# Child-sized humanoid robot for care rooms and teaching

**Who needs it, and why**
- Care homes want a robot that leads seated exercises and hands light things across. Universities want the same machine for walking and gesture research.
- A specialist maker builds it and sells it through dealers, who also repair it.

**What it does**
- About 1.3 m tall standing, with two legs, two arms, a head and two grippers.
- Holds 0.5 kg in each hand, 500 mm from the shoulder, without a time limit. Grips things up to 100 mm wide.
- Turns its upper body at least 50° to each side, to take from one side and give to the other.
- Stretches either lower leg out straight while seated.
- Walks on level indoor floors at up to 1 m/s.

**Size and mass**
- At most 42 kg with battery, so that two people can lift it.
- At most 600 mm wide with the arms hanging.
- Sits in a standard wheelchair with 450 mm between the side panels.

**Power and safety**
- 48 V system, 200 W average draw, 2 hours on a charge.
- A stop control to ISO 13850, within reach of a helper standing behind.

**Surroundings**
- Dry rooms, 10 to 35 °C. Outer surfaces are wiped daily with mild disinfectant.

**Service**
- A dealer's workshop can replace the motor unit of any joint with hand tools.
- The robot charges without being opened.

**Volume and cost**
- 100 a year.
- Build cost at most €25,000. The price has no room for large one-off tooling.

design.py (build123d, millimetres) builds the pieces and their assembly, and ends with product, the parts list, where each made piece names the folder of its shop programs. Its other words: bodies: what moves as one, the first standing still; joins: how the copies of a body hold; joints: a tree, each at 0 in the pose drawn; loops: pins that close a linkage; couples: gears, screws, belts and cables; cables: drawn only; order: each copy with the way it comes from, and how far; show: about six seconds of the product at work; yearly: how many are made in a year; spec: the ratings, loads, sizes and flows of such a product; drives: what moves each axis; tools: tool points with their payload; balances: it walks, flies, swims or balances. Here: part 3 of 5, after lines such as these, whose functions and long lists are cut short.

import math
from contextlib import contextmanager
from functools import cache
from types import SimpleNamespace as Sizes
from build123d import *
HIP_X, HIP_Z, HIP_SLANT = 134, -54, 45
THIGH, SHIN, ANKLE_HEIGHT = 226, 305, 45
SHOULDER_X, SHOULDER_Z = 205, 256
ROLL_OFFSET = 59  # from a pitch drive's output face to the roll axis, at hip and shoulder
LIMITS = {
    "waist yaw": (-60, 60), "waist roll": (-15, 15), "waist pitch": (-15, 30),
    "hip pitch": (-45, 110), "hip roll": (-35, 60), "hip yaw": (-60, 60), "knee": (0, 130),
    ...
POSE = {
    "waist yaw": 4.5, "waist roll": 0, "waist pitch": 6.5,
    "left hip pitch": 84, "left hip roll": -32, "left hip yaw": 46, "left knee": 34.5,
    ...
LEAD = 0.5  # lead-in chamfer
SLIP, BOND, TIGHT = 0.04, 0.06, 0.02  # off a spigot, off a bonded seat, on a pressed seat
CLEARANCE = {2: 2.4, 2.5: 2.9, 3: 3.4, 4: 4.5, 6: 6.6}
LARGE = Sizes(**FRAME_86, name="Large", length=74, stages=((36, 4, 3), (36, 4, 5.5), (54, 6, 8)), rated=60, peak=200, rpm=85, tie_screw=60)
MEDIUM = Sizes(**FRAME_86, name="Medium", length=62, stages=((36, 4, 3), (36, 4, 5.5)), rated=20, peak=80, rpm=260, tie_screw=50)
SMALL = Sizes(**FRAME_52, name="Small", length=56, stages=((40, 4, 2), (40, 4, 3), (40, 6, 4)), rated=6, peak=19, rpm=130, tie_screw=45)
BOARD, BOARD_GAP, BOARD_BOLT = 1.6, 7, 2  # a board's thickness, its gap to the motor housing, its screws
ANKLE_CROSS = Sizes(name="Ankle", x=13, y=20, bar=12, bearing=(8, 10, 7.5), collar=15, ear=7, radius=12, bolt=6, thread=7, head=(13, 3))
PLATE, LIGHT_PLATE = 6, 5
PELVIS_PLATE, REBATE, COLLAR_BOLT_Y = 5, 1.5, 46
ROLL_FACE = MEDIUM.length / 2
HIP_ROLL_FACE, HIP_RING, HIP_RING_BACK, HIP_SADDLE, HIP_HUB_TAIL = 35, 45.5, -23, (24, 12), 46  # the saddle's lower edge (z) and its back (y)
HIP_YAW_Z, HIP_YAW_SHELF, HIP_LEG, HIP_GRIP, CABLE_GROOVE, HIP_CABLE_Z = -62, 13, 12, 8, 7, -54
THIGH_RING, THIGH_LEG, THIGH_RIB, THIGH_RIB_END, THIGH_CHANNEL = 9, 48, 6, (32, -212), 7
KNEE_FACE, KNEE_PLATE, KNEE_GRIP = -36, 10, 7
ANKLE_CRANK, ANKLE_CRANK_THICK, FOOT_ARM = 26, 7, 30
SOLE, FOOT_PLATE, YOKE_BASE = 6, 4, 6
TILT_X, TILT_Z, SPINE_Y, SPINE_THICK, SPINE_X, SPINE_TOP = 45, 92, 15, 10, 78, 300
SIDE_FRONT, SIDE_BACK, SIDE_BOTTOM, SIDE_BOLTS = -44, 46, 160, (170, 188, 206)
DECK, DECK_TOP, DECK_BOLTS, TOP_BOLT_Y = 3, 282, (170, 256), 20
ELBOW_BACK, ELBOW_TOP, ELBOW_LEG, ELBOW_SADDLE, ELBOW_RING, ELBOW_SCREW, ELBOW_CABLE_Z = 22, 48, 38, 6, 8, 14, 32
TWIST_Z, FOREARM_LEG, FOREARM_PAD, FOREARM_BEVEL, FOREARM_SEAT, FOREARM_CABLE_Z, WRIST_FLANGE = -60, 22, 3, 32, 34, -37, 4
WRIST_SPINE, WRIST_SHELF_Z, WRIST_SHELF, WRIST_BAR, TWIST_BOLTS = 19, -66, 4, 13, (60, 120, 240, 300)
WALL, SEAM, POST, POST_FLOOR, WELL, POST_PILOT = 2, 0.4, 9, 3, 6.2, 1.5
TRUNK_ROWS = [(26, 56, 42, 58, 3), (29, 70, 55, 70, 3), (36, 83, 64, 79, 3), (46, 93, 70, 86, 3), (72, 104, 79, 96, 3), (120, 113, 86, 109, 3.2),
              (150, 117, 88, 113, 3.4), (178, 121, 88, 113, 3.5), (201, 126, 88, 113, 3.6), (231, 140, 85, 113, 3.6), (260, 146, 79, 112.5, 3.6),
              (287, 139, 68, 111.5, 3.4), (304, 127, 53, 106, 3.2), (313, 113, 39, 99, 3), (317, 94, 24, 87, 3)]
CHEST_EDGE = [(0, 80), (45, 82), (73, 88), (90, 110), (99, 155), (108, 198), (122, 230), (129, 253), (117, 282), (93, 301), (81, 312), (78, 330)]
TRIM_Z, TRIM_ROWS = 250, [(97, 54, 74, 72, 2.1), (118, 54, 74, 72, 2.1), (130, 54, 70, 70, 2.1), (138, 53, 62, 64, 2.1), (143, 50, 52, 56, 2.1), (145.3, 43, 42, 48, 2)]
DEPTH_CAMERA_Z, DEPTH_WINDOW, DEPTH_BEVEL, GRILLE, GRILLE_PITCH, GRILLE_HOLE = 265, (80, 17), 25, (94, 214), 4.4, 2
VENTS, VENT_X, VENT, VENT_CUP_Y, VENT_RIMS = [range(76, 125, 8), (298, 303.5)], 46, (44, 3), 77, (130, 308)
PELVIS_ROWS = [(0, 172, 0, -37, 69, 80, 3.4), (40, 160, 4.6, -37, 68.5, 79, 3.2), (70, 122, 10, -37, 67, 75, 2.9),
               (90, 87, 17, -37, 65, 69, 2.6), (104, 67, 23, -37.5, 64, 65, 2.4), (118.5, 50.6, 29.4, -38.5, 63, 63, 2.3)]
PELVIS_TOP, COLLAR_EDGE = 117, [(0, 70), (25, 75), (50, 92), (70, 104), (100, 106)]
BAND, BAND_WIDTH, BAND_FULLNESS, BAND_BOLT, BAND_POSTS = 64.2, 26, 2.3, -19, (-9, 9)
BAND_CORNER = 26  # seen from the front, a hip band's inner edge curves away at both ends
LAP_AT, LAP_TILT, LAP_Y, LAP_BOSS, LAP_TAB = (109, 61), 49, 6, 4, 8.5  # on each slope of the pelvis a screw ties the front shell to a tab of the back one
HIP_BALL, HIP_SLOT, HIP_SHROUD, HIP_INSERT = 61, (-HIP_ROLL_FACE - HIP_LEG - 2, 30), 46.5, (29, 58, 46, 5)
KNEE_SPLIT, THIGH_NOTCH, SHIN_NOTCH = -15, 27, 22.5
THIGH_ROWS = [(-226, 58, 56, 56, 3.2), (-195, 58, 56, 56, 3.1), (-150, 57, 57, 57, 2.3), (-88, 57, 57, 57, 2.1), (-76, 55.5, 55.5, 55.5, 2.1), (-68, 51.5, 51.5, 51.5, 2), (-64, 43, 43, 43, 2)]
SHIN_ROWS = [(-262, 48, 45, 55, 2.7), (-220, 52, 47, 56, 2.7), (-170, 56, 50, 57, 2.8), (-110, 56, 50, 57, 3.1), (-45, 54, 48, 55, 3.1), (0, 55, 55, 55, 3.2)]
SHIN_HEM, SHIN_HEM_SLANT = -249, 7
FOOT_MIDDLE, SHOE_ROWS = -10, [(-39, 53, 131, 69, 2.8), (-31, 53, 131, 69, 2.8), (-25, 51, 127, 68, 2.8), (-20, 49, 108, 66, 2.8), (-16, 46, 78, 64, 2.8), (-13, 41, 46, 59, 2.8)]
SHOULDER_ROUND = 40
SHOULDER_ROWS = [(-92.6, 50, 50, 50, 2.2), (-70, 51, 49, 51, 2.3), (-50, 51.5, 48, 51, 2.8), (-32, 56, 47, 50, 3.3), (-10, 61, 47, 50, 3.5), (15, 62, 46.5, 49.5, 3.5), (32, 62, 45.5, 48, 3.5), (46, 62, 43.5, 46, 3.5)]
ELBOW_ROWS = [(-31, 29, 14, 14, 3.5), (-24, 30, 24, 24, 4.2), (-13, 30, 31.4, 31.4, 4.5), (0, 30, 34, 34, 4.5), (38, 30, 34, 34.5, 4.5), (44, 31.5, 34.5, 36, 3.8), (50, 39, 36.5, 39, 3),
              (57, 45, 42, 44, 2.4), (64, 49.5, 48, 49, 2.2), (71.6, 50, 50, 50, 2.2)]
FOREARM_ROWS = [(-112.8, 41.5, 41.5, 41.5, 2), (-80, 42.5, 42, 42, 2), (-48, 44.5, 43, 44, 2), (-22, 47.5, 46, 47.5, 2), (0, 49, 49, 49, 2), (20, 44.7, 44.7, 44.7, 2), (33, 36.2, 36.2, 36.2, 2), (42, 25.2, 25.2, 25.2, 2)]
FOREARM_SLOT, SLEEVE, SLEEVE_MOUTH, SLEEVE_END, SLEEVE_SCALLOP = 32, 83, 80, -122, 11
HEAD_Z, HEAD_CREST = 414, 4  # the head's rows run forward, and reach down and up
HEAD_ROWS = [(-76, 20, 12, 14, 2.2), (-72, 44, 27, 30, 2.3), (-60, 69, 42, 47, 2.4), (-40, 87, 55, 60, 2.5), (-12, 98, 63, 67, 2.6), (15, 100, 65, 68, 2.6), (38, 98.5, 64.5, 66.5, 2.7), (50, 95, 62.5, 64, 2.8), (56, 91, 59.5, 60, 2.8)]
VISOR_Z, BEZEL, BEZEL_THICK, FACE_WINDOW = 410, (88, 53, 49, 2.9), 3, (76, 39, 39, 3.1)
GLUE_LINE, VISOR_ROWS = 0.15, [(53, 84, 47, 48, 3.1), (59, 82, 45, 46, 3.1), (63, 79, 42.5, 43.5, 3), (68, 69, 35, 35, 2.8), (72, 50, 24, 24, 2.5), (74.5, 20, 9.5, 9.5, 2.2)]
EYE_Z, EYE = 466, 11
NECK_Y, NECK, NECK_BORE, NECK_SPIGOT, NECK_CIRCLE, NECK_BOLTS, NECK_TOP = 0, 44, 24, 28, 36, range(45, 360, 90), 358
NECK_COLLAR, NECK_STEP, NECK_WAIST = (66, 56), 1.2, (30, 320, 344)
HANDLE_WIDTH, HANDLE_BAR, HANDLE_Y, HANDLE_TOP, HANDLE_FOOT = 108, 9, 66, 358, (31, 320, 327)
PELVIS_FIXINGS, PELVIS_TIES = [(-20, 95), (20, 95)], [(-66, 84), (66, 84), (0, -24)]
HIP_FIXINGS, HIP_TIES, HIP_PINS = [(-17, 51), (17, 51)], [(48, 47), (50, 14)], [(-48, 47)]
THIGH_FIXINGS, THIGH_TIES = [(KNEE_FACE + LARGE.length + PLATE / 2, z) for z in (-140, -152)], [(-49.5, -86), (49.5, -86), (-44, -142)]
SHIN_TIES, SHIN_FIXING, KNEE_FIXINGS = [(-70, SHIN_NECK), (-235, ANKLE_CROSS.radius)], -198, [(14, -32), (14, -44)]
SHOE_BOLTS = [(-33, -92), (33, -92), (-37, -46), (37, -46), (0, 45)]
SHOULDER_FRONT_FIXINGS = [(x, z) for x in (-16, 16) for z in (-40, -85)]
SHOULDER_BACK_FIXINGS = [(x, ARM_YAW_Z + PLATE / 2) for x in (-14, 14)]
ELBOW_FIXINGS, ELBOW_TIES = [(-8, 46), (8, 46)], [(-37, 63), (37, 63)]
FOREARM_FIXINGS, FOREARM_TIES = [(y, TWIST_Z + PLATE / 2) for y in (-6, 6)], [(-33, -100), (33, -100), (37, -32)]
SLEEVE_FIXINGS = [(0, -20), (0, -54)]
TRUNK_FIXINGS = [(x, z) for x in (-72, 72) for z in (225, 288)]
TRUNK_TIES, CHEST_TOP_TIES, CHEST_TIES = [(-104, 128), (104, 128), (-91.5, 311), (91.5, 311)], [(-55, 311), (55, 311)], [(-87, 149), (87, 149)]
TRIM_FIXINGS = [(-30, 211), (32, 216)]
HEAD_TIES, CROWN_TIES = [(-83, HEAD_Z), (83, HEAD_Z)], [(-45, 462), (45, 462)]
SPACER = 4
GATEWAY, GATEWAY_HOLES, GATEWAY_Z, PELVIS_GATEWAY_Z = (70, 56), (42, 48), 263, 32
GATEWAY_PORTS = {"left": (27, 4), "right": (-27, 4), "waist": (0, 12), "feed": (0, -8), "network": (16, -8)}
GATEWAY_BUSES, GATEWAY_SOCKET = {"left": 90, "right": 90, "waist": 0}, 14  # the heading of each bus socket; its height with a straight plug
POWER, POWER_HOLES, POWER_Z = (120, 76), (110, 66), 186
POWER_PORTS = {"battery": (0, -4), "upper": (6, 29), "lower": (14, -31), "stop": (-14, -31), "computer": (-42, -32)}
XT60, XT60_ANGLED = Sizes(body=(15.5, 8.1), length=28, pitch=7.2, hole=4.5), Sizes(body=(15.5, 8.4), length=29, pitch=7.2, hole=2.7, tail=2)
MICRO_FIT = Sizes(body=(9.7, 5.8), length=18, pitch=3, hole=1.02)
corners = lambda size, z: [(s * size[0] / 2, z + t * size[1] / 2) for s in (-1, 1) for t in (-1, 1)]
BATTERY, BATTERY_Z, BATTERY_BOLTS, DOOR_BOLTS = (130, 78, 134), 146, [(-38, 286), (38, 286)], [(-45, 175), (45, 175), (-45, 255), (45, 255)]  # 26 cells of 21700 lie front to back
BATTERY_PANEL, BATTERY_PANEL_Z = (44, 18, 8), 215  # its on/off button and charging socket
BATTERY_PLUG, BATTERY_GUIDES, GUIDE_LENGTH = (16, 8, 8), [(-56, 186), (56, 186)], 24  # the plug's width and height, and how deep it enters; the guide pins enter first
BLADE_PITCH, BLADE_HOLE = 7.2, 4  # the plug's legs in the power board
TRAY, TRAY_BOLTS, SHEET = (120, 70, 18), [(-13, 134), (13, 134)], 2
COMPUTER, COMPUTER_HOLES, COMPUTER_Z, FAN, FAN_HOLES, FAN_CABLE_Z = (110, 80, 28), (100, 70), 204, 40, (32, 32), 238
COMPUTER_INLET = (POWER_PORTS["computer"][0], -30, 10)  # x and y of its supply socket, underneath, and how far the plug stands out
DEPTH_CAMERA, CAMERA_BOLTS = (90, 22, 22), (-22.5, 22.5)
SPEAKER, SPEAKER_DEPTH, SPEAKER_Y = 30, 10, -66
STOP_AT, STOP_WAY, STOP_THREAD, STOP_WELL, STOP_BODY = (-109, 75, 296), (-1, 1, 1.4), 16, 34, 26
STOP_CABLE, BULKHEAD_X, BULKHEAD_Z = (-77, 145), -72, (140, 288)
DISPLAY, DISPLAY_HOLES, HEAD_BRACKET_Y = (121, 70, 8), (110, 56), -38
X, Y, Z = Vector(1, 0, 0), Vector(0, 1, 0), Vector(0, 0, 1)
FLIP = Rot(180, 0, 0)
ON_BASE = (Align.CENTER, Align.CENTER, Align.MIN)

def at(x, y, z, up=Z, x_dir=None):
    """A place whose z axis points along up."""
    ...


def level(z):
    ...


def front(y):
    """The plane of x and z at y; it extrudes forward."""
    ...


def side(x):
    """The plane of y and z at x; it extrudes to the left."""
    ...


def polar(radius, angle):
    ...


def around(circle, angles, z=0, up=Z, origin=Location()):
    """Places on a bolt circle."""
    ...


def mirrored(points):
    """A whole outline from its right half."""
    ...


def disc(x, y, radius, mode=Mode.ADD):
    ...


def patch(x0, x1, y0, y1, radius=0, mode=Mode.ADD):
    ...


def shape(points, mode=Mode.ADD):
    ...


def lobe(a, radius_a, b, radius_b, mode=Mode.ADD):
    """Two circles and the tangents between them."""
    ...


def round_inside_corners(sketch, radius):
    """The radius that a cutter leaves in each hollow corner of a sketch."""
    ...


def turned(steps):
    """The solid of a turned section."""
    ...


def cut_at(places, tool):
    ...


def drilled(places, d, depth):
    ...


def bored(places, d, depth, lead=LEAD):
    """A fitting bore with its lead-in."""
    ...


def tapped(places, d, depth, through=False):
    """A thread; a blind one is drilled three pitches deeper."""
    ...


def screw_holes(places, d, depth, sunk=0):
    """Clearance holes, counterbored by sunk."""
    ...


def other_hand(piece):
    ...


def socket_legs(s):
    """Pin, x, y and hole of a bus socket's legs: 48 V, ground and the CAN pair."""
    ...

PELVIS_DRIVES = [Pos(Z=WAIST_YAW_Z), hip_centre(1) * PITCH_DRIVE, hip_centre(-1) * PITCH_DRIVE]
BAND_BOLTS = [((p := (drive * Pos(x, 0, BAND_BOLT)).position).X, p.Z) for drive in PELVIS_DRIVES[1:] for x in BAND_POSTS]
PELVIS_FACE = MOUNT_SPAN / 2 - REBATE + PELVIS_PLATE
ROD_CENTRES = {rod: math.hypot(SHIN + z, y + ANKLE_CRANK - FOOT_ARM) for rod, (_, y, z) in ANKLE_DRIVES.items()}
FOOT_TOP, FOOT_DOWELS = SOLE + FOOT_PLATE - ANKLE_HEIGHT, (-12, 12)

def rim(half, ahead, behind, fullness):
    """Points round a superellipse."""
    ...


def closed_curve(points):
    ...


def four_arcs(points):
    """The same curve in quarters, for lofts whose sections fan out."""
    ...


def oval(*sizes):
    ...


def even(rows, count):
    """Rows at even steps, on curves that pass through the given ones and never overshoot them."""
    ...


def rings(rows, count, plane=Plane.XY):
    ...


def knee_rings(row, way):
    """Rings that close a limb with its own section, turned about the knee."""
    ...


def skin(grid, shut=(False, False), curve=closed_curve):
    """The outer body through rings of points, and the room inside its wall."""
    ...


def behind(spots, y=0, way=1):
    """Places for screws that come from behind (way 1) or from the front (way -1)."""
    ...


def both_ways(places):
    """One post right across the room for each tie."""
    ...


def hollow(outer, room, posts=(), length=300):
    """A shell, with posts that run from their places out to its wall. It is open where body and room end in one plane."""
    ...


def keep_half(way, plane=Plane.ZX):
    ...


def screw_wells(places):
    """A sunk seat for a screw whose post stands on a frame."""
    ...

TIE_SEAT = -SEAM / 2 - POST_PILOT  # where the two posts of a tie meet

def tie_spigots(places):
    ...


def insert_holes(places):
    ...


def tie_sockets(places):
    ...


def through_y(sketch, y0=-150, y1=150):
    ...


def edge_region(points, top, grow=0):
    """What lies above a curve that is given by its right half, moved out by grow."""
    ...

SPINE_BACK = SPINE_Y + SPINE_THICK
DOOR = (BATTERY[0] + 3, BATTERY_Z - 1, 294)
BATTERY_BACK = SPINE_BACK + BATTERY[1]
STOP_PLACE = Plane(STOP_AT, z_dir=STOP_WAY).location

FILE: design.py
DEPTH_SEAT = at(0, SIDE_FRONT - DECK - DEPTH_CAMERA[2] - 0.5, DEPTH_CAMERA_Z, -Y)  # just in front of the depth camera


def door_outline(grow):
    return Pos(0, (DOOR[1] + DOOR[2]) / 2) * rounded_patch(DOOR[0] + 2 * grow, DOOR[2] - DOOR[1] + 2 * grow, 4 + grow)


@cache
def trunk_skin():
    return skin(rings(TRUNK_ROWS, 36), (True, True))


def trunk_openings():
    for s in (1, -1):
        opening = oval(*(v + SEAM for v in TRIM_ROWS[0][1:4]), TRIM_ROWS[0][4])
        extrude(Pos(Z=TRIM_Z) * side(s * (TRIM_ROWS[0][0] - SEAM)).location * opening, amount=80, dir=(s, 0, 0), mode=Mode.SUBTRACT)
    drilled([Pos(0, NECK_Y, 330)], NECK_COLLAR[0] + 1, 330 - SPINE_TOP)
    extrude(Pos(0, 13, 25) * rounded_patch(164, 102, 22), amount=23, dir=Z, mode=Mode.SUBTRACT)  # for the waist's yoke and rods


def rounded_patch(width, height, radius):
    with BuildSketch(mode=Mode.PRIVATE) as sketch:
        RectangleRounded(width, height, radius)
    return sketch.sketch


@cache
def trunk_front():
    """The front of the trunk, before the chest plate is parted from it."""
    outer, room = trunk_skin()
    seats = [at(s * GRILLE[0], SPEAKER_Y + 4, GRILLE[1], -Y) * Solid.make_cylinder(SPEAKER / 2 + 2, 40) for s in (1, -1)]
    wide, high = (size + 12 for size in DEPTH_WINDOW)
    seats.append(Solid.extrude((DEPTH_SEAT * rounded_patch(wide, high, high / 2 - 0.5)).face(), -40 * Y))
    with BuildPart() as part:
        hollow(outer, room.cut(*seats), behind(TRUNK_TIES + CHEST_TOP_TIES, 20, -1))
        keep_half(-1)
        trunk_openings()
    return part.part


def make_trunk_front_shell():
    with BuildPart() as part:
        add(trunk_front())
        add(through_y(edge_region(CHEST_EDGE, 340, SEAM)), mode=Mode.SUBTRACT)
        tie_sockets(behind(TRUNK_TIES))
    return part.part


def make_chest_plate():
    outer, room = trunk_skin()
    pattern = [(GRILLE_PITCH * (i + j / 2), GRILLE_PITCH * j * math.sqrt(3) / 2) for i in range(-3, 4) for j in range(-3, 4) if abs(i + j) <= 3]
    with BuildPart() as part:
        add(trunk_front())
        add(through_y(edge_region(CHEST_EDGE, 340)), mode=Mode.INTERSECT)
        for x, z in CHEST_TIES:
            wall = min(p.Y for p, _ in room.faces().sort_by(SortBy.AREA)[-1].find_intersection_points(Axis((x, 0, z), -Y)))
            add(at(x, SPINE_Y, z, -Y) * Solid.make_cylinder(POST / 2, SPINE_Y - wall - 3))
            add(at(x, wall + 4, z, -Y) * Solid.make_cylinder(POST / 2 - 0.5, 20) & outer)
        insert_holes(behind(CHEST_TIES, SPINE_Y))
        tie_sockets(behind(CHEST_TOP_TIES))
        with BuildSketch(DEPTH_SEAT):
            SlotOverall(*DEPTH_WINDOW)
        extrude(amount=20, taper=-DEPTH_BEVEL, mode=Mode.SUBTRACT)
        with BuildSketch(front(-50)):
            with Locations(*[(s * GRILLE[0] + x, GRILLE[1] + z) for s in (1, -1) for x, z in pattern]):
                Circle(GRILLE_HOLE / 2)
        extrude(amount=50, mode=Mode.SUBTRACT)
        drilled([at(s * GRILLE[0], SPEAKER_Y + 4, GRILLE[1], Y) for s in (1, -1)], SPEAKER + 0.3, 4)
    return part.part


def vent_cups():
    """They catch what runs in through the vents. The lowest slot cuts a little into the floor, so that the cup drains there; air passes over the rim."""
    cups, wide, deep = [], VENT[0] + 2, 60
    for s in (1, -1):
        for rows, top in zip(VENTS, VENT_RIMS):
            floor = rows[0] - VENT[1] / 2 + 0.5
            block = Pos(s * VENT_X - wide / 2 - WALL, VENT_CUP_Y, floor - WALL) * Solid.make_box(wide + 2 * WALL, deep, top - floor + WALL)
            cups.append(block.cut(Pos(s * VENT_X - wide / 2, VENT_CUP_Y + WALL, floor) * Solid.make_box(wide, deep, top)))
    return cups


@cache
def trunk_back():
    """The back of the trunk, before the battery door is parted from it."""
    outer, room = trunk_skin()
    seat = STOP_PLACE * Pos(Z=-3) * Solid.make_cylinder(STOP_WELL / 2 + WALL, 40)
    bulkhead = Pos(BULKHEAD_X - WALL / 2, SPINE_BACK + 3, BULKHEAD_Z[0]) * Solid.make_box(WALL, BATTERY_BACK, BULKHEAD_Z[1] - BULKHEAD_Z[0])
    with BuildPart() as part:
        hollow(outer, room.cut(seat, bulkhead, *vent_cups()), behind(TRUNK_TIES + CHEST_TOP_TIES, -20) + behind(TRUNK_FIXINGS, SPINE_BACK) + behind(DOOR_BOLTS, BATTERY_BACK))
        keep_half(1)
        trunk_openings()
    return part.part


def make_trunk_back_shell():
    with BuildPart() as part:
        add(trunk_back())
        add(through_y(door_outline(SEAM), 50), mode=Mode.SUBTRACT)
        tie_spigots(behind(TRUNK_TIES + CHEST_TOP_TIES))
        screw_wells(behind(TRUNK_FIXINGS, SPINE_BACK))
        cut_at([STOP_PLACE], turned([(0, 20), (STOP_WELL, 20), (STOP_WELL, 0), (STOP_THREAD + 0.3, 0), (STOP_THREAD + 0.3, -5), (0, -5)]))
        with BuildSketch(front(120)):
            with Locations(*[(s * VENT_X, z) for s in (1, -1) for rows in VENTS for z in rows]):
                SlotOverall(*VENT)
        extrude(amount=40, mode=Mode.SUBTRACT)
        with BuildSketch(level(SPINE_TOP)):
            with Locations(*[(s * (HANDLE_WIDTH - HANDLE_BAR) / 2, HANDLE_Y) for s in (1, -1)]):
                Rectangle(HANDLE_BAR + 1, HANDLE_BAR + 1)
        extrude(amount=30, mode=Mode.SUBTRACT)
    return part.part


def battery_panel(play, height, mode):
    with BuildSketch(front(BATTERY_BACK), mode=Mode.PRIVATE) as panel:
        with Locations((0, BATTERY_PANEL_Z)):
            SlotOverall(BATTERY_PANEL[0] + 2 * play, BATTERY_PANEL[1] + 2 * play)
    extrude(panel.sketch, amount=height, dir=Y, mode=mode)


def make_battery_door():
    with BuildPart() as part:
        add(trunk_back())
        add(through_y(door_outline(0), 50), mode=Mode.INTERSECT)
        screw_wells(behind(DOOR_BOLTS, BATTERY_BACK))
        battery_panel(1, 30, Mode.SUBTRACT)
    return part.part


TRIM_SEATS = [at(SPINE_X + PLATE, y, z, X) for y, z in TRIM_FIXINGS]


@cache
def make_left_shoulder_trim():
    outer, room = skin(rings(TRIM_ROWS, 16, Plane((0, 0, TRIM_Z), x_dir=Y, z_dir=X)), (False, True))
    reach = TRIM_ROWS[0][0] - SPINE_X - PLATE + 1
    with BuildPart() as part:
        hollow(outer, room, [seat * Pos(Z=reach) for seat in TRIM_SEATS])
        with Locations(*TRIM_SEATS):
            Cylinder(POST / 2, reach, align=ON_BASE)
        screw_wells(TRIM_SEATS)
        drilled([at(SHOULDER_X, 0, SHOULDER_Z, X)], MEDIUM.pilot + 4, SHOULDER_X - TRIM_ROWS[1][0])
    return part.part


def make_right_shoulder_trim():
    return other_hand(make_left_shoulder_trim())


# ---------------------------------------------------------------- pelvis
@cache
def pelvis_skin():
    rows = [*[(-r[0], r[1], -r[2], *r[3:]) for r in PELVIS_ROWS[:0:-1]], *PELVIS_ROWS]
    grid = []
    for top_x, top_z, low_x, low_z, ahead, back, fullness in even(rows, 25):
        centre, up = Vector(top_x + low_x, 0, top_z + low_z) / 2, Vector(top_x - low_x, 0, top_z - low_z) / 2
        grid.append([centre + up * u + Y * v for u, v in rim(1, ahead, back, fullness)])
    return skin(grid, curve=four_arcs)


def band_outline(grow=0):
    """A hip band seen along y, in its drive's frame."""
    with BuildSketch(mode=Mode.PRIVATE) as outline:
        patch(-BAND - 1 - grow, BAND + 1 + grow, SEAM - BAND_WIDTH - grow, 2 * BAND_CORNER, BAND_CORNER + grow)
    return through_y(outline.sketch)


def lap_seats(y):
    return [Pos(s * LAP_AT[0], y, LAP_AT[1]) * Rot(Y=s * LAP_TILT) * Pos(Z=-POST_FLOOR) for s in (1, -1)]


@cache
def pelvis_shell():
    with BuildPart() as part:
        hollow(*pelvis_skin(), both_ways(behind(PELVIS_TIES)) + behind(PELVIS_FIXINGS, PELVIS_FACE))
        for place in PELVIS_DRIVES[1:]:  # tongues fill the band's round corners
            way = place.z_axis.direction
            mouth = part.faces().filter_by(GeomType.PLANE).sort_by(Axis((0, 0, 0), way))[-1]
            add(Solid.extrude(mouth, way * BAND_WIDTH) - place * band_outline(SEAM))
        add(through_y(edge_region(COLLAR_EDGE, 200, SEAM)), mode=Mode.SUBTRACT)
    return part.part


def make_pelvis_front_shell():
    with BuildPart() as part:
        add(pelvis_shell())
        keep_half(-1)
        tie_sockets(behind(PELVIS_TIES))
        with Locations(*lap_seats(-LAP_Y)):
            Cylinder(POST / 2, LAP_BOSS, align=ON_BASE)
        screw_holes([p * Pos(Z=LAP_BOSS) for p in lap_seats(-LAP_Y)], 3, LAP_BOSS)
    return part.part


def make_pelvis_back_shell():
    with BuildPart() as part:
        add(pelvis_shell())
        keep_half(1)
        tie_spigots(behind(PELVIS_TIES))
        screw_wells(behind(PELVIS_FIXINGS, PELVIS_FACE))
        with Locations(*lap_seats(LAP_Y)):
            Cylinder(POST / 2, WALL, align=ON_BASE)
        with BuildSketch(*[Plane(p) for p in lap_seats(0)]):
            SlotCenterToCenter(2 * LAP_Y, POST, rotation=90)
        extrude(amount=-LAP_TAB)
        insert_holes(lap_seats(-LAP_Y))
    return part.part


def make_waist_collar():
    outer, room = pelvis_skin()
    with BuildPart() as part:
        hollow(outer.split(level(PELVIS_TOP), Keep.BOTTOM), room.split(level(PELVIS_TOP - WALL), Keep.BOTTOM))
        add(through_y(edge_region(COLLAR_EDGE, 200)), mode=Mode.INTERSECT)
        drilled([Pos(Z=PELVIS_TOP)], MEDIUM.flange + 4, WALL)
        screw_holes([Pos(0, s * COLLAR_BOLT_Y, PELVIS_TOP) for s in (1, -1)], 2.5, WALL)
    return part.part


BAND_SEATS = [at(x, -PELVIS_FACE, BAND_BOLT, -Y) for x in BAND_POSTS]


def make_hip_band():
    """Its origin lies on the hip pitch drive's output face, whose -y is the back."""
    barrel = lambda r: extrude(Pos(Z=-1) * oval(r, r, r, BAND_FULLNESS), amount=BAND_WIDTH - 1 - SEAM, dir=-Z, mode=Mode.PRIVATE).solid()
    with BuildPart() as part:
        hollow(barrel(BAND), barrel(BAND - WALL), BAND_SEATS)
        add(band_outline(), mode=Mode.INTERSECT)
        screw_wells(BAND_SEATS)
    return part.part

# ---------------------------------------------------------------- legs
def hip_sweep(play):
    """Where the hip bracket swings, seen along the roll axis."""
    low, high = (limit - HIP_SLANT - 90 for limit in LIMITS["hip roll"])
    reach = LARGE.flange / 2 + play
    apex = Vector(*polar(reach / math.sin(math.radians(high - low) / 2), (low + high) / 2 + 180))
    return Face(Wire.make_polygon([apex, *(apex + Vector(*polar(200, a)) for a in (low, (low + high) / 2, high))]))


@cache
def hip_shell():
    top = ROLL_OFFSET - SEAM
    def ball(radius, top):
        edges = [Edge.make_three_point_arc((0, 0, -radius), (radius * 0.6, 0, -radius * 0.8), (radius, 0, 0)), *Wire.make_polygon([(radius, 0, 0), (radius, 0, top), (0, 0, top), (0, 0, -radius)], close=False).edges()]
        return Solid.revolve(Face(Wire(edges)), 360, Axis.Z)
    with BuildPart() as part:
        hollow(ball(HIP_BALL, top), ball(HIP_BALL - WALL, top), both_ways(behind(HIP_TIES + HIP_PINS)) + behind(HIP_FIXINGS, ROLL_FACE + PLATE))
        add(through_y(hip_sweep(2.5), *HIP_SLOT), mode=Mode.SUBTRACT)
    return part.part


@cache
def make_left_hip_front_cover():
    with BuildPart() as part:
        add(hip_shell())
        keep_half(-1)
        tie_sockets(behind(HIP_TIES))
        drilled(behind(HIP_PINS), 6.2, 5)
    return part.part


@cache
def make_left_hip_back_cover():
    """Its shroud hides the roll drive behind the slot."""
    y = HIP_SLOT[1]
    with BuildPart() as part:
        add(hip_shell())
        keep_half(1)
        edge = math.sqrt((HIP_BALL - 1) ** 2 - (y + 1) ** 2)
        shroud = turned([(2 * (HIP_SHROUD - WALL), HIP_RING_BACK + 1), (2 * HIP_SHROUD, HIP_RING_BACK + 1), (2 * HIP_SHROUD, y), (2 * edge, y), (2 * edge - 2, y + WALL), (2 * (HIP_SHROUD - WALL), y + WALL)])
        add(at(0, 0, 0, Y) * shroud & through_y(hip_sweep(2)))
        tie_spigots(behind(HIP_TIES))
        with Locations(*behind(HIP_PINS)):
            add(turned([(0, SEAM), (6, SEAM), (6, -4, 0.5), (0, -4)]))
        screw_wells(behind(HIP_FIXINGS, ROLL_FACE + PLATE))
    return part.part


def make_right_hip_front_cover():
    return other_hand(make_left_hip_front_cover())


def make_right_hip_back_cover():
    return other_hand(make_left_hip_back_cover())


def make_hip_insert():
    """A pad with a domed face and rounded ends."""
    low, high, spread, proud = HIP_INSERT
    inner, half = HIP_BALL + GLUE_LINE, HIP_BALL * math.sin(math.radians(spread))
    with BuildPart() as part:
        with BuildSketch(Plane.XZ.rotated((0, 0, -180))):
            with BuildLine():
                ThreePointArc((inner + WALL, low), (inner + proud, (low + high) / 2), (inner + WALL, high))
                Polyline((inner + WALL, high), (inner, high), (inner, low), (inner + WALL, low))
            make_face()
        revolve(axis=Axis.Z, revolution_arc=180)
        with BuildSketch(front(0)):
            patch(-half, half, low + 0.2, high - 0.2, 9)
        extrude(amount=2 * HIP_BALL, mode=Mode.INTERSECT)
    return part.part


def knee_notch(angle, way, z):
    """What a limb gives up behind the knee so that it can fold: way 1 above the knee, -1 below it."""
    with BuildSketch(side(-70), mode=Mode.PRIVATE) as notch:
        lip = 10
        shape([(y, z + way * h) for y, h in ((lip * math.tan(math.radians(angle)), lip), (70, lip), (70, 70 / math.tan(math.radians(angle))))])
        disc(0, z, 35, Mode.SUBTRACT)
    extrude(notch.sketch, amount=140, dir=X, mode=Mode.SUBTRACT)


@cache
def thigh_shell():
    outer, room = skin(knee_rings(THIGH_ROWS[0], -1)[::-1] + rings(THIGH_ROWS, 20), (True, True))
    with BuildPart() as part:
        hollow(outer, room, both_ways(behind(THIGH_TIES)) + behind(THIGH_FIXINGS, THIGH_LEG / 2))
        drilled([at(KNEE_SPLIT, 0, -THIGH, X)], 2 * THIGH_ROWS[0][2] + 3, 60)
        drilled([Pos(Z=HIP_YAW_Z)], MEDIUM.pilot + 4, 10)
    return part.part


@cache
def make_left_thigh_front_shell():
    with BuildPart() as part:
        add(thigh_shell())
        keep_half(-1)
        tie_sockets(behind(THIGH_TIES))
    return part.part


@cache
def make_left_thigh_back_shell():
    with BuildPart() as part:
        add(thigh_shell())
        keep_half(1)
        knee_notch(THIGH_NOTCH, 1, -THIGH)
        tie_spigots(behind(THIGH_TIES))
        screw_wells(behind(THIGH_FIXINGS, THIGH_LEG / 2))
    return part.part


def make_right_thigh_front_shell():
    return other_hand(make_left_thigh_front_shell())


def make_right_thigh_back_shell():
    return other_hand(make_left_thigh_back_shell())


SHIN_FRONT_SEATS = [at(0, -y, z, -Y) for z, y in SHIN_TIES]
SHIN_BACK_SEATS = behind([(0, SHIN_FIXING), (0, SHIN_TIES[1][0])], ANKLE_CROSS.radius)
KNEE_SEATS = [at(KNEE_FACE - KNEE_PLATE, y, z, -X) for y, z in KNEE_FIXINGS]
KNEE_COVER_Z = -57  # where the knee cover meets the back of the shin


@cache
def shin_shell():
    outer, room = skin(rings(SHIN_ROWS, 22) + knee_rings(SHIN_ROWS[-1], 1), (False, True))
    _, half, radius, _, n = THIGH_ROWS[0]
    flank = [((half + 1.5) * t, 0, (radius + 1.5) * (1 - t ** n) ** (1 / n)) for t in (0, 0.2, 0.4, 0.55, 0.7, 0.8, 0.88, 0.94, 0.98)]
    x = KNEE_SPLIT - 1
    knee = Face(Wire([Edge.make_spline(flank, [X, Vector(0.2, 0, -1)]), *Wire.make_polygon([flank[-1], (flank[-1][0], 0, 0), (x, 0, 0), (x, 0, flank[0][2]), flank[0]], close=False).edges()]))
    with BuildPart() as part:
        hollow(outer, room, SHIN_FRONT_SEATS + SHIN_BACK_SEATS + KNEE_SEATS)
        add(Solid.revolve(knee, 360, Axis.X), mode=Mode.SUBTRACT)
        split(bisect_by=Plane((0, 0, SHIN_HEM), x_dir=X, z_dir=(0, *polar(1, 90 - SHIN_HEM_SLANT))), keep=Keep.TOP)
    return part.part


@cache
def make_left_shin_front_shell():
    with BuildPart() as part:
        add(shin_shell())
        keep_half(-1)
        insert_holes([p * FLIP for p in SHIN_FRONT_SEATS])
    return part.part


@cache
def shin_back():
    with BuildPart() as part:
        add(shin_shell())
        keep_half(1)
        knee_notch(SHIN_NOTCH, -1, 0)
    return part.part


@cache
def make_left_shin_back_shell():
    with BuildPart() as part:
        add(shin_back())
        split(bisect_by=level(KNEE_COVER_Z - SEAM), keep=Keep.BOTTOM)
        screw_wells(SHIN_BACK_SEATS)
    return part.part


@cache
def make_left_knee_cover():
    """The back of the knee's inner cheek."""
    with BuildPart() as part:
        add(shin_back())
        split(bisect_by=level(KNEE_COVER_Z), keep=Keep.TOP)
        split(bisect_by=side(0), keep=Keep.BOTTOM)
        screw_wells(KNEE_SEATS)
    return part.part


def make_right_shin_front_shell():
    return other_hand(make_left_shin_front_shell())


def make_right_shin_back_shell():
    return other_hand(make_left_shin_back_shell())


def make_right_knee_cover():
    return other_hand(make_left_knee_cover())


SHOE_SEATS = [Pos(x, y, FOOT_TOP) for x, y in SHOE_BOLTS]


def make_shoe():
    with BuildPart() as part:
        hollow(*skin(rings(SHOE_ROWS, 18, Plane((0, FOOT_MIDDLE, 0))), (False, True)), SHOE_SEATS)
        with BuildSketch(level(FOOT_TOP + 2)):
            patch(-31, 31, -33, FOOT_ARM + 9, 5)
        extrude(amount=40, mode=Mode.SUBTRACT)
        insert_holes([p * FLIP for p in SHOE_SEATS])
    return part.part


# The tread: grooves across toe and heel (y, width), and two rounded frames under the ball (y, width, length), all inside a groove that sets off the rim
TREAD_BARS, TREAD_FRAMES, TREAD, SOLE_RIM = [(-118, 44), (-105, 54), (-8, 72), (12, 70), (30, 56)], [(-58, 56, 68), (-58, 32, 36)], (3, 1.5), 6


def make_sole():
    """Its origin lies on top, under the ankle."""
    (_, half, ahead, back, n), (groove, deep) = SHOE_ROWS[0], TREAD
    rows = [(z, half - inset, ahead - inset, back - inset, n) for z, inset in ((-SOLE, 3), (-4.5, 1.2), (-2.5, 0.3), (0, 0))]
    with BuildPart() as part:
        add(Solid.make_loft([closed_curve(ring) for ring in rings(rows, 5, Plane((0, FOOT_MIDDLE, 0)))]))
        with BuildSketch(level(-SOLE)):
            for inset, mode in ((SOLE_RIM, Mode.ADD), (SOLE_RIM + groove / 2, Mode.SUBTRACT)):
                add(Pos(Y=FOOT_MIDDLE) * oval(half - inset, ahead - inset, back - inset, n), mode=mode)
            for y, wide, long in TREAD_FRAMES:
                patch(-wide / 2, wide / 2, y - long / 2, y + long / 2, 8)
                patch(groove - wide / 2, wide / 2 - groove, y + groove - long / 2, y - groove + long / 2, 8 - groove, Mode.SUBTRACT)
            for y, wide in TREAD_BARS:
                patch(-wide / 2, wide / 2, y - groove / 2, y + groove / 2, 1.4)
        extrude(amount=deep, dir=Z, mode=Mode.SUBTRACT)
        drilled([Pos(x, y) for x, y in SHOE_BOLTS], 7.5, SOLE)  # the shoe's screws come out through these
    return part.part


# ---------------------------------------------------------------- arms
SHOULDER_FRONT_SEATS, SHOULDER_BACK_SEATS = behind(SHOULDER_FRONT_FIXINGS, -ROLL_FACE - PLATE, -1), behind(SHOULDER_BACK_FIXINGS, ROLL_FACE + PLATE)


@cache
def shoulder_shell():
    with BuildPart() as part:
        hollow(*skin(rings(SHOULDER_ROWS, 14)), SHOULDER_FRONT_SEATS + SHOULDER_BACK_SEATS)
        with BuildSketch(front(70)) as outline:
            Circle(SHOULDER_ROUND)
            shape(mirrored([(SHOULDER_ROUND, 0), (SHOULDER_ROUND, -32), (70, -62), (70, -100)]))
            round_inside_corners(outline, 20)
        extrude(amount=140, mode=Mode.INTERSECT)
    return part.part


def make_shoulder_front_cover():
    with BuildPart() as part:
        add(shoulder_shell())
        keep_half(-1)
        screw_wells(SHOULDER_FRONT_SEATS)
    return part.part


def make_shoulder_back_cover():
    with BuildPart() as part:
        add(shoulder_shell())
        keep_half(1)
        screw_wells(SHOULDER_BACK_SEATS)
    return part.part


@cache
def elbow_shell():
    with BuildPart() as part:
        hollow(*skin(rings(ELBOW_ROWS, 24), (True, False)), both_ways(behind(ELBOW_TIES)) + behind(ELBOW_FIXINGS, ELBOW_TOP / 2))
        with BuildSketch(side(-40)):
            Circle(SMALL.case / 2 + 2)
            lobe((0, 20), 6, (0, 30), 6)  # cable way
        extrude(amount=80, mode=Mode.SUBTRACT)
    return part.part


def make_elbow_front_cover():
    with BuildPart() as part:
        add(elbow_shell())
        keep_half(-1)
        tie_sockets(behind(ELBOW_TIES))
    return part.part


def make_elbow_back_cover():
    with BuildPart() as part:
        add(elbow_shell())
        keep_half(1)
        tie_spigots(behind(ELBOW_TIES))
        screw_wells(behind(ELBOW_FIXINGS, ELBOW_TOP / 2))
    return part.part


def forearm_ties(s=1):
    return [at(0, y, z, X * s) for y, z in FOREARM_TIES]


def forearm_seats(s=1):
    return [at(s * FOREARM_SEAT, y, z, X * s) for y, z in FOREARM_FIXINGS]


@cache
def forearm_shell():
    with BuildPart() as part:
        hollow(*skin([ring[8:] + ring[:8] for ring in rings(FOREARM_ROWS, 18)]), both_ways(forearm_ties()) + forearm_seats())
        with BuildSketch(front(0)):
            patch(-FOREARM_SLOT, FOREARM_SLOT, -80, 80, 24)
        extrude(amount=60, mode=Mode.SUBTRACT)
        with BuildSketch(front(60)):
            patch(-FOREARM_SLOT, FOREARM_SLOT, -14, 80, 10)
        extrude(amount=61, mode=Mode.SUBTRACT)
    return part.part


@cache
def make_left_forearm_inner_shell():
    with BuildPart() as part:
        add(forearm_shell())
        keep_half(-1, Plane.YZ)
        tie_sockets(forearm_ties())
    return part.part


@cache
def make_left_forearm_outer_shell():
    with BuildPart() as part:
        add(forearm_shell())
        keep_half(1, Plane.YZ)
        tie_spigots(forearm_ties())
        screw_wells(forearm_seats())
    return part.part


def make_right_forearm_inner_shell():
    return other_hand(make_left_forearm_inner_shell())


def make_right_forearm_outer_shell():
    return other_hand(make_left_forearm_outer_shell())


SLEEVE_SEATS = [at(WRIST_SPINE, y, z, X) for y, z in SLEEVE_FIXINGS]


def make_wrist_sleeve():
    top = FOREARM_ROWS[0][0] - SEAM - TWIST_Z + SMALL.length
    cone = lambda wall: turned([(0, top), (SLEEVE - 2 * wall, top), (SLEEVE_MOUTH - 2 * wall, SLEEVE_END), (0, SLEEVE_END)])
    with BuildPart() as part:
        hollow(cone(0), cone(WALL), SLEEVE_SEATS)
        radius = ((SLEEVE_MOUTH / 2) ** 2 + SLEEVE_SCALLOP ** 2) / (2 * SLEEVE_SCALLOP)
        with BuildSketch(front(50)):
            disc(0, SLEEVE_END + radius + 0.5, radius)
            patch(-50, 50, SLEEVE_END + 30, 10)
        extrude(amount=100, mode=Mode.INTERSECT)
        screw_wells(SLEEVE_SEATS)
    return part.part


# ---------------------------------------------------------------- head
FACE_Y = -HEAD_ROWS[-1][0]


def face_plane(z):
    return Plane((0, 0, z), x_dir=X, z_dir=-Y)


def face_prism(sizes, y0, y1):
    return through_y(Pos(0, VISOR_Z) * oval(*sizes), y0, y1)


@cache
def head_shell():
    crest = lambda p: p + Z * HEAD_CREST * math.exp(-(p.X / 30) ** 2) * max(0, (p.Z - HEAD_Z) / 64)
    grid = [[crest(p) for p in ring[24:] + ring[:24]] for ring in rings(HEAD_ROWS, 20, face_plane(HEAD_Z))]
    posts = both_ways(behind(CROWN_TIES)) + behind(HEAD_TIES) + behind(HEAD_TIES, HEAD_BRACKET_Y, -1)
    with BuildPart() as part:
        hollow(*skin(grid, (True, True)), posts)
        drilled([Pos(0, NECK_Y, NECK_TOP + 10)], NECK_COLLAR[1] + 1, 40)
    return part.part


def make_head_front_shell():
    with BuildPart() as part:
        add(head_shell())
        keep_half(-1)
        add(face_prism(FACE_WINDOW, FACE_Y - 1, FACE_Y + WALL + 1), mode=Mode.SUBTRACT)
        drilled([at(0, FACE_Y, EYE_Z, -Y)], EYE + 0.3, WALL + 1)
        insert_holes(behind(HEAD_TIES, HEAD_BRACKET_Y))
        tie_sockets(behind(CROWN_TIES))
    return part.part


def make_head_back_shell():
    with BuildPart() as part:
        add(head_shell())
        keep_half(1)
        with Locations(*behind(HEAD_TIES, HEAD_BRACKET_Y + SHEET)):
            Cylinder(POST / 2 - 0.2, 1 - HEAD_BRACKET_Y - SHEET, align=ON_BASE)
        tie_spigots(behind(CROWN_TIES))
        screw_wells(behind(HEAD_TIES, HEAD_BRACKET_Y + SHEET))
    return part.part


def make_visor_bezel():
    with BuildPart() as part:
        add(face_prism(BEZEL, FACE_Y - BEZEL_THICK, FACE_Y))
        add(face_prism(FACE_WINDOW, FACE_Y - BEZEL_THICK - 1, FACE_Y + 1), mode=Mode.SUBTRACT)
    return part.part


@cache
def visor_skin():
    return skin(rings(VISOR_ROWS, 14, face_plane(VISOR_Z)), (False, True))


def make_visor():
    with BuildPart() as part:
        hollow(*visor_skin())
        split(bisect_by=front(FACE_Y - BEZEL_THICK - GLUE_LINE))
    return part.part


def neck_post_section():
    low, high = SPINE_TOP + PLATE, NECK_TOP
    waist, (start, end) = NECK_WAIST[0], NECK_WAIST[1:]
    return [(NECK_BORE, high, LEAD), (NECK, high, LEAD), (NECK, end), (waist, end), (waist, start), (NECK, start), (NECK, low, LEAD), (NECK_SPIGOT - SLIP, low), (NECK_SPIGOT - SLIP, low - 3, LEAD), (NECK_BORE, low - 3, LEAD)]


def make_neck_post():
    with BuildPart() as part:
        add(turned(neck_post_section()))
        tapped(around(NECK_CIRCLE, NECK_BOLTS, NECK_TOP) + around(NECK_CIRCLE, NECK_BOLTS, SPINE_TOP + PLATE, -Z), 4, 9)
    return part.part


def make_neck_collar():
    low, high, (foot, top) = SPINE_TOP + PLATE, NECK_TOP, NECK_COLLAR
    with BuildPart() as part:
        with BuildSketch(Plane.XZ):
            with BuildLine():
                Spline((foot / 2, low + 12), (top / 2 + NECK_STEP, low + 30), tangents=((-0.5, 1), (0, 1)))
                Polyline((top / 2 + NECK_STEP, low + 30), (top / 2, low + 30 + NECK_STEP), (top / 2, high), (NECK / 2 + 0.15, high), (NECK / 2 + 0.15, high - 3), (top / 2 - WALL, high - 6),
                         (top / 2 - WALL, low + 22), (foot / 2 - WALL, low + 10), (foot / 2 - WALL, low), (foot / 2, low), (foot / 2, low + 12))
            make_face()
        revolve(axis=Axis.Z)
    return part.part


def make_handle():
    """Each post has a foot that reaches in over the trunk's shell."""
    half, inner, low, (foot_x, foot_low, foot_high) = HANDLE_WIDTH / 2, HANDLE_WIDTH / 2 - HANDLE_BAR, SPINE_TOP + PLATE, HANDLE_FOOT
    with BuildPart() as part:
        with BuildSketch(front(HANDLE_Y + HANDLE_BAR / 2)):
            patch(-half, half, low - 20, HANDLE_TOP, 4)
            patch(-inner, inner, foot_high, HANDLE_TOP - HANDLE_BAR, 4.5, Mode.SUBTRACT)
            patch(-inner, inner, low - 20, foot_low, 3.2, Mode.SUBTRACT)
            patch(-foot_x, foot_x, low, foot_high + 1, mode=Mode.SUBTRACT)
            patch(-2 * half, 2 * half, low - 30, low, mode=Mode.SUBTRACT)
        extrude(amount=HANDLE_BAR)
        screw_holes([Pos(s * (half - HANDLE_BAR / 2), HANDLE_Y, HANDLE_TOP) for s in (1, -1)], 3, HANDLE_TOP - low, sunk=HANDLE_SUNK)
    return part.part


HANDLE_SUNK, BEND = 12, 2


def bent_angle(width, base, upright):
    """A sheet with one bend along x: its base runs to +y, its upright to +z, from their outer corner."""
    with BuildSketch(side(-width / 2), mode=Mode.PRIVATE) as section:
        patch(0, 2 * base, 0, 2 * upright, BEND + SHEET)
        patch(SHEET, 2 * base, SHEET, 2 * upright, BEND, Mode.SUBTRACT)
        patch(-1, base, -1, upright, mode=Mode.INTERSECT)
    extrude(section.sketch, amount=width, dir=X)


HEAD_BRACKET = Sizes(width=60, base=62, upright=88, wing=90, low=20)
HEAD_CORNER = Pos(0, HEAD_BRACKET_Y, NECK_TOP)


def head_bracket_face():
    """The upright, from the bend's outer corner: it carries display and shells."""
    b, tie = HEAD_BRACKET, HEAD_Z - NECK_TOP
    return mirrored([(b.width / 2, 10), (62, b.low), (62, tie - 14), (b.wing, tie - 7), (b.wing, tie + 7), (62, tie + 14), (62, b.upright)])


HEAD_FACE_HOLES = [(x, z - NECK_TOP) for x, z in corners(DISPLAY_HOLES, VISOR_Z + 2) + HEAD_TIES]
HEAD_FACE_WINDOW = (-35, 35, 28, 74, 6)
HEAD_BASE_HOLES = [(x, y + NECK_Y - HEAD_BRACKET_Y) for x, y in (polar(NECK_CIRCLE / 2, a) for a in NECK_BOLTS)]


def make_head_bracket():
    b = HEAD_BRACKET
    with BuildPart() as part:
        bent_angle(b.width, b.base, 10)
        with BuildSketch(front(SHEET)):
            shape(head_bracket_face())
            patch(*HEAD_FACE_WINDOW, Mode.SUBTRACT)
        extrude(amount=SHEET)
        screw_holes(behind(HEAD_FACE_HOLES, SHEET), 3, SHEET)
        screw_holes([Pos(x, y, SHEET) for x, y in HEAD_BASE_HOLES], 4, SHEET)
        drilled([Pos(0, NECK_Y - HEAD_BRACKET_Y, SHEET)], NECK_BORE, SHEET)
    return part.part


# ================================================================ electrics
TRAY_CORNER = Pos(0, SPINE_BACK, BATTERY_Z) * Rot(0, 180, 0)
BATTERY_SOCKET = POWER_PORTS["battery"][0], POWER_Z + POWER_PORTS["battery"][1]
TRAY_HOLES = [(x, BATTERY_Z - z) for x, z in TRAY_BOLTS]


def make_battery_tray():
    with BuildPart() as part:
        bent_angle(*TRAY)
        screw_holes(behind(TRAY_HOLES, SHEET), 3, SHEET)
    return part.part


DECK_HALF = SPINE_X + PLATE + 3
DECK_FIXINGS = [(s * (SPINE_X + PLATE / 2), z) for s in (1, -1) for z in DECK_BOLTS]
DECK_HOLES = DECK_FIXINGS + corners(COMPUTER_HOLES, COMPUTER_Z) + corners(FAN_HOLES, COMPUTER_Z) + [(x, DEPTH_CAMERA_Z) for x in CAMERA_BOLTS]
DECK_WINDOWS = [(-72, -50, 248, 274, 5), (50, 72, 248, 274, 5), (-4, 4, FAN_CABLE_Z - 5, FAN_CABLE_Z + 3, 3), (-76, -57, 168, 240, 5), (57, 76, 168, 240, 5)]


def make_deck():
    """Carries computer, fan and depth camera; its y is the trunk's z."""
    with BuildPart() as part:
        with BuildSketch():
            patch(-DECK_HALF, DECK_HALF, SIDE_BOTTOM, DECK_TOP, 6)
            disc(0, COMPUTER_Z, FAN / 2 - 2, Mode.SUBTRACT)
            for window in DECK_WINDOWS:
                patch(*window, Mode.SUBTRACT)
            with Locations(*DECK_HOLES):
                Circle(CLEARANCE[3] / 2, mode=Mode.SUBTRACT)
        extrude(amount=DECK)
    return part.part


def board(size, holes):
    with BuildPart() as part:
        with BuildSketch():
            RectangleRounded(*size, 2)
            with Locations(*corners(holes, 0)):
                Circle(1.6, mode=Mode.SUBTRACT)
        extrude(amount=BOARD)
    return part.part


def legs(centre, pitch, heading=0):
    """The two power legs of a connector, on top of its board."""
    return [Pos(*centre, BOARD) * Rot(Z=heading) * Pos(X=s * pitch / 2) for s in (1, -1)]


def gateway_port(name):
    """On the gateway's underside, which is the side with the sockets."""
    x, y = GATEWAY_PORTS[name]
    return Pos(-x, y) * Rot(Z=GATEWAY_BUSES.get(name, 0)) * FLIP


def make_gateway_board():
    with BuildPart() as part:
        add(board(GATEWAY, GATEWAY_HOLES))
        drilled(legs(GATEWAY_PORTS["feed"], XT60.pitch), XT60.hole, BOARD)
        drilled([gateway_port(bus) * at(x, y, 0, Z) for bus in GATEWAY_BUSES for _, x, y, _ in socket_legs(LARGE)[:2]], LARGE.power_leg, BOARD)
    return part.part


def make_power_board():
    with BuildPart() as part:
        add(board(POWER, POWER_HOLES))
        drilled(legs(POWER_PORTS["battery"], BLADE_PITCH), BLADE_HOLE, BOARD)
        drilled(legs(POWER_PORTS["lower"], XT60.pitch), XT60.hole, BOARD)
        drilled(legs(POWER_PORTS["upper"], XT60_ANGLED.pitch, 90), XT60_ANGLED.hole, BOARD)
        drilled(legs(POWER_PORTS["computer"], MICRO_FIT.pitch), MICRO_FIT.hole, BOARD)
    return part.part


def make_upright_socket(c):
    """With its plug in it."""
    with BuildPart() as part:
        with BuildSketch():
            RectangleRounded(*c.body, 1)
        extrude(amount=c.length)
    return part.part


def make_angled_socket(c):
    """With its plug in it; its origin lies between its legs."""
    wide, high = c.body
    with BuildPart() as part:
        with BuildSketch(side(c.tail)):
            patch(-wide / 2, wide / 2, 0, high, 1)
        extrude(amount=-c.tail - c.length)
    return part.part


def make_battery():
    """As it lies in the trunk. In front: two guide holes, and the socket that goes onto the power board's plug as it slides in.
    Two ears for the spine let it in one way only. Behind: four tapped holes for the door, a button and a charging socket."""
    wide, deep, high = BATTERY
    with BuildPart() as part:
        with BuildSketch(front(BATTERY_BACK)):
            patch(-wide / 2, wide / 2, BATTERY_Z, BATTERY_Z + high, 5)
        extrude(amount=deep)
        with BuildSketch(front(SPINE_BACK + 4)):
            for x, z in BATTERY_BOLTS:
                lobe((x, z), 6, (x, z - 10), 6)
        extrude(amount=4)
        screw_holes(behind(BATTERY_BOLTS, SPINE_BACK + 4), 4, 4)
        drilled(behind(DOOR_BOLTS, BATTERY_BACK), 3, 7)
        battery_panel(0, BATTERY_PANEL[2], Mode.ADD)
        button, socket = behind([(-12, BATTERY_PANEL_Z), (12, BATTERY_PANEL_Z)], BATTERY_BACK + BATTERY_PANEL[2])
        add(button * Solid.make_cylinder(6, 1))
        drilled([socket], 8, 10)
        bored(behind(BATTERY_GUIDES, SPINE_BACK, -1), 6.2, GUIDE_LENGTH - SPINE_THICK + 1, 1)
        with BuildSketch(front(SPINE_BACK)):
            with Locations(BATTERY_SOCKET):
                RectangleRounded(BATTERY_PLUG[0] + 0.1, BATTERY_PLUG[1] + 0.1, 2)
        extrude(amount=-BATTERY_PLUG[2], mode=Mode.SUBTRACT)
    return part.part


def make_battery_plug():
    """The half of the blind-mate connector that stands on the back of the power board."""
    wide, high, enters = BATTERY_PLUG
    with BuildPart() as part:
        with BuildSketch():
            RectangleRounded(wide, high, 2)
        extrude(amount=SPACER + SPINE_THICK + enters)
        chamfer(part.edges().group_by(Axis.Z)[-1], 1)
    return part.part


def make_computer():
    """Its finned side lies on z = 0, under the fan."""
    wide, high, deep = COMPUTER
    with BuildPart() as part:
        with BuildSketch():
            RectangleRounded(wide, high, 3)
        extrude(amount=-deep)
        with BuildSketch():
            with GridLocations(8, 1, 11, 1):
                Rectangle(6, high)
        extrude(amount=-9, mode=Mode.SUBTRACT)
        drilled([Pos(*p) for p in corners(COMPUTER_HOLES, 0)], 3, 7)
        x, y, proud = COMPUTER_INLET
        with Locations(at(x, -high / 2, SIDE_FRONT - y, -Y)):  # the plug of its supply
            Box(*MICRO_FIT.body, proud, align=ON_BASE)
    return part.part


def make_fan():
    with BuildPart() as part:
        with BuildSketch():
            RectangleRounded(FAN, FAN, 3)
            Circle(FAN / 2 - 1.5, mode=Mode.SUBTRACT)
            Circle(9)
            with PolarLocations(13, 7):
                Rectangle(12, 2, rotation=25)
        extrude(amount=10)
        drilled([Pos(x, y, 10) for x, y in corners(FAN_HOLES, 0)], 3, 10)
    return part.part


def make_depth_camera():
    wide, high, deep = DEPTH_CAMERA
    with BuildPart() as part:
        with BuildSketch():
            SlotOverall(wide, high)
        extrude(amount=deep)
        drilled([Pos(x, 0, deep) for x in (-30, -11, 18, 31)], 8, 1)  # lenses and projector
        drilled([at(x, 0, 0, -Z) for x in CAMERA_BOLTS], 3, 7)
    return part.part


def make_speaker():
    with BuildPart() as part:
        add(turned([(0, -1), (SPEAKER - 4, 0), (SPEAKER, 0), (SPEAKER, -4), (18, -6), (18, -SPEAKER_DEPTH), (0, -SPEAKER_DEPTH)]))
    return part.part


def make_stop_button():
    with BuildPart() as part:
        add(turned([(0, 17), (20, 17), (28, 13), (28, 9), (14, 9), (14, 4), (21, 4), (21, 0), (STOP_THREAD, 0), (STOP_THREAD, -12), (14, -12), (14, -STOP_BODY), (0, -STOP_BODY)]))
    return part.part


def make_stop_nut():
    with BuildPart() as part:
        with BuildSketch():
            RegularPolygon(9.5, 6, major_radius=False)
            Circle(STOP_THREAD / 2, mode=Mode.SUBTRACT)
        extrude(amount=3)
    return part.part


def make_display():
    with BuildPart() as part:
        Box(*DISPLAY, align=ON_BASE)
        drilled([at(x, y, 0, -Z) for x, y in corners(DISPLAY_HOLES, 0)], 3, 5)
    return part.part


def make_head_camera():
    with BuildPart() as part:
        Box(18, 13, 6, align=(Align.CENTER, Align.CENTER, Align.MAX))
        add(turned([(0, WALL), (EYE - 3, WALL), (EYE - 3, WALL + 0.6), (EYE, WALL + 0.6), (EYE, 0), (0, 0)]))
    return part.part

# ================================================================ links, joints and the order of assembly
PLACES, BODIES = {}, {}
JOINS, JOINTS, LOOPS, COUPLES, DRIVES, MOTORS, TOOLS, CABLES, ORDER = ([] for _ in range(9))
BENCH = [ORDER]  # the steps of each group that is being built
HERE, SIDES = Location(), {1: "left", -1: "right"}


def xyz(vector):
    return [round(v, 4) for v in vector]


def heading(place, way=Z):
    return (place * Pos(way)).position - place.position


class Link:
    """What moves as one."""

    def __init__(self, name, frame):
        self.name, self.frame, BODIES[name] = name, frame, []

    def joint(self, name, kind, moves, origin, axis, limits, frame):
        child = Link(moves, frame)
        child.parent, child.moved_by, child.limits, child.axis = self, name, limits, heading(self.frame * origin, axis)
        JOINTS.append({"name": name, "type": kind, "on": self.name, "moves": moves, "at": xyz((self.frame * origin).position), "axis": xyz(child.axis), **({"range": limits} if limits else {})})
        return child

    def hinge(self, name, moves, origin, axis, angle=None, limits=None):
        angle = POSE.get(name, 0) if angle is None else angle
        limits = limits or LIMITS.get(name.removeprefix("left ").removeprefix("right "))
        return self.joint(name, "hinge", moves, origin, axis, limits and [round(v - angle, 1) for v in limits], self.frame * origin * Location((0, 0, 0), axis, angle))

    def carry(self, piece, place=HERE):
        PLACES.setdefault(piece, []).append(self.frame * place)
        BODIES[self.name].append(copy := f"{piece}-{len(PLACES[piece])}")
        return copy

    def put(self, piece, place=HERE, way=Z, travel=100, **joined):
        """One copy, which comes from way as its place sees it."""
        copy = self.carry(piece, place)
        step([copy], self.frame * place, way, travel)
        JOINS.extend([copy, other, how] for how, other in joined.items())
        return copy

    def put_all(self, piece, places, way=Z, travel=30, **joined):
        """Small parts; those that come the same way go in one step."""
        steps = {}
        for place in places:
            steps.setdefault(tuple(xyz(heading(self.frame * place, way))), []).append(copy := self.carry(piece, place))
            JOINS.extend([copy, other, how] for how, other in joined.items())
        for direction, copies in steps.items():
            step(copies, HERE, Vector(direction), travel)

    def screws(self, head, d, length, places, grip=0):
        """Their heads lie grip above the places."""
        self.put_all(f"{head} screw M{d:g}x{length}", [p * Pos(Z=grip) for p in places], travel=length + 2)

    def cover(self, piece, way, place=HERE, inserts=(), travel=120):
        """A printed cover with its brass inserts."""
        if not inserts:
            return self.put(piece, place, way, travel)
        with aside(self.frame * place, way, travel):
            shell = self.put(piece, place)
            self.put_all("Insert", [place * p for p in inserts], press=shell)
        return shell

    def cover_screws(self, places):
        self.screws("Button", 3, 8, places, POST_FLOOR)


def step(copies, place, way, travel):
    """way is a direction, or a list of moves from the place outward."""
    route = {"path": [xyz(heading(place, move)) for move in way]} if isinstance(way, list) else {"from": xyz(heading(place, way).normalized()), "travel": travel}
    BENCH[-1].append({"put": copies, **(route if BENCH[-1] else {})})


@contextmanager
def aside(place, way=Z, travel=100):
    """What is built in here is built on the bench, and then put in as a whole."""
    BENCH.append(steps := [])
    yield
    BENCH.pop()
    name = "with " + next(s["put"][0] for s in steps if "put" in s).removeprefix("@")
    BENCH[-1].append({"group": name, "steps": steps})
    step(["@" + name], place, way, travel)


def tie_inserts(places):
    return [p * Pos(Z=TIE_SEAT) for p in places]


def tie_seats(places):
    return [p * Pos(Z=TIE_SEAT + 1) for p in places]


def bearing(code, outer, inner, place, way, seat=None):
    """outer and inner are links; place is in the product. It is pressed into seat, or slips in and is clamped. Returns the inner ring."""
    rings = [link.carry(f"Bearing {code} {ring} ring", link.frame.inverse() * place) for link, ring in ((outer, "outer"), (inner, "inner"))]
    step(rings, place, way, 40)
    JOINS.extend([[rings[0], seat, "press"]] if seat else [])
    return rings[1]
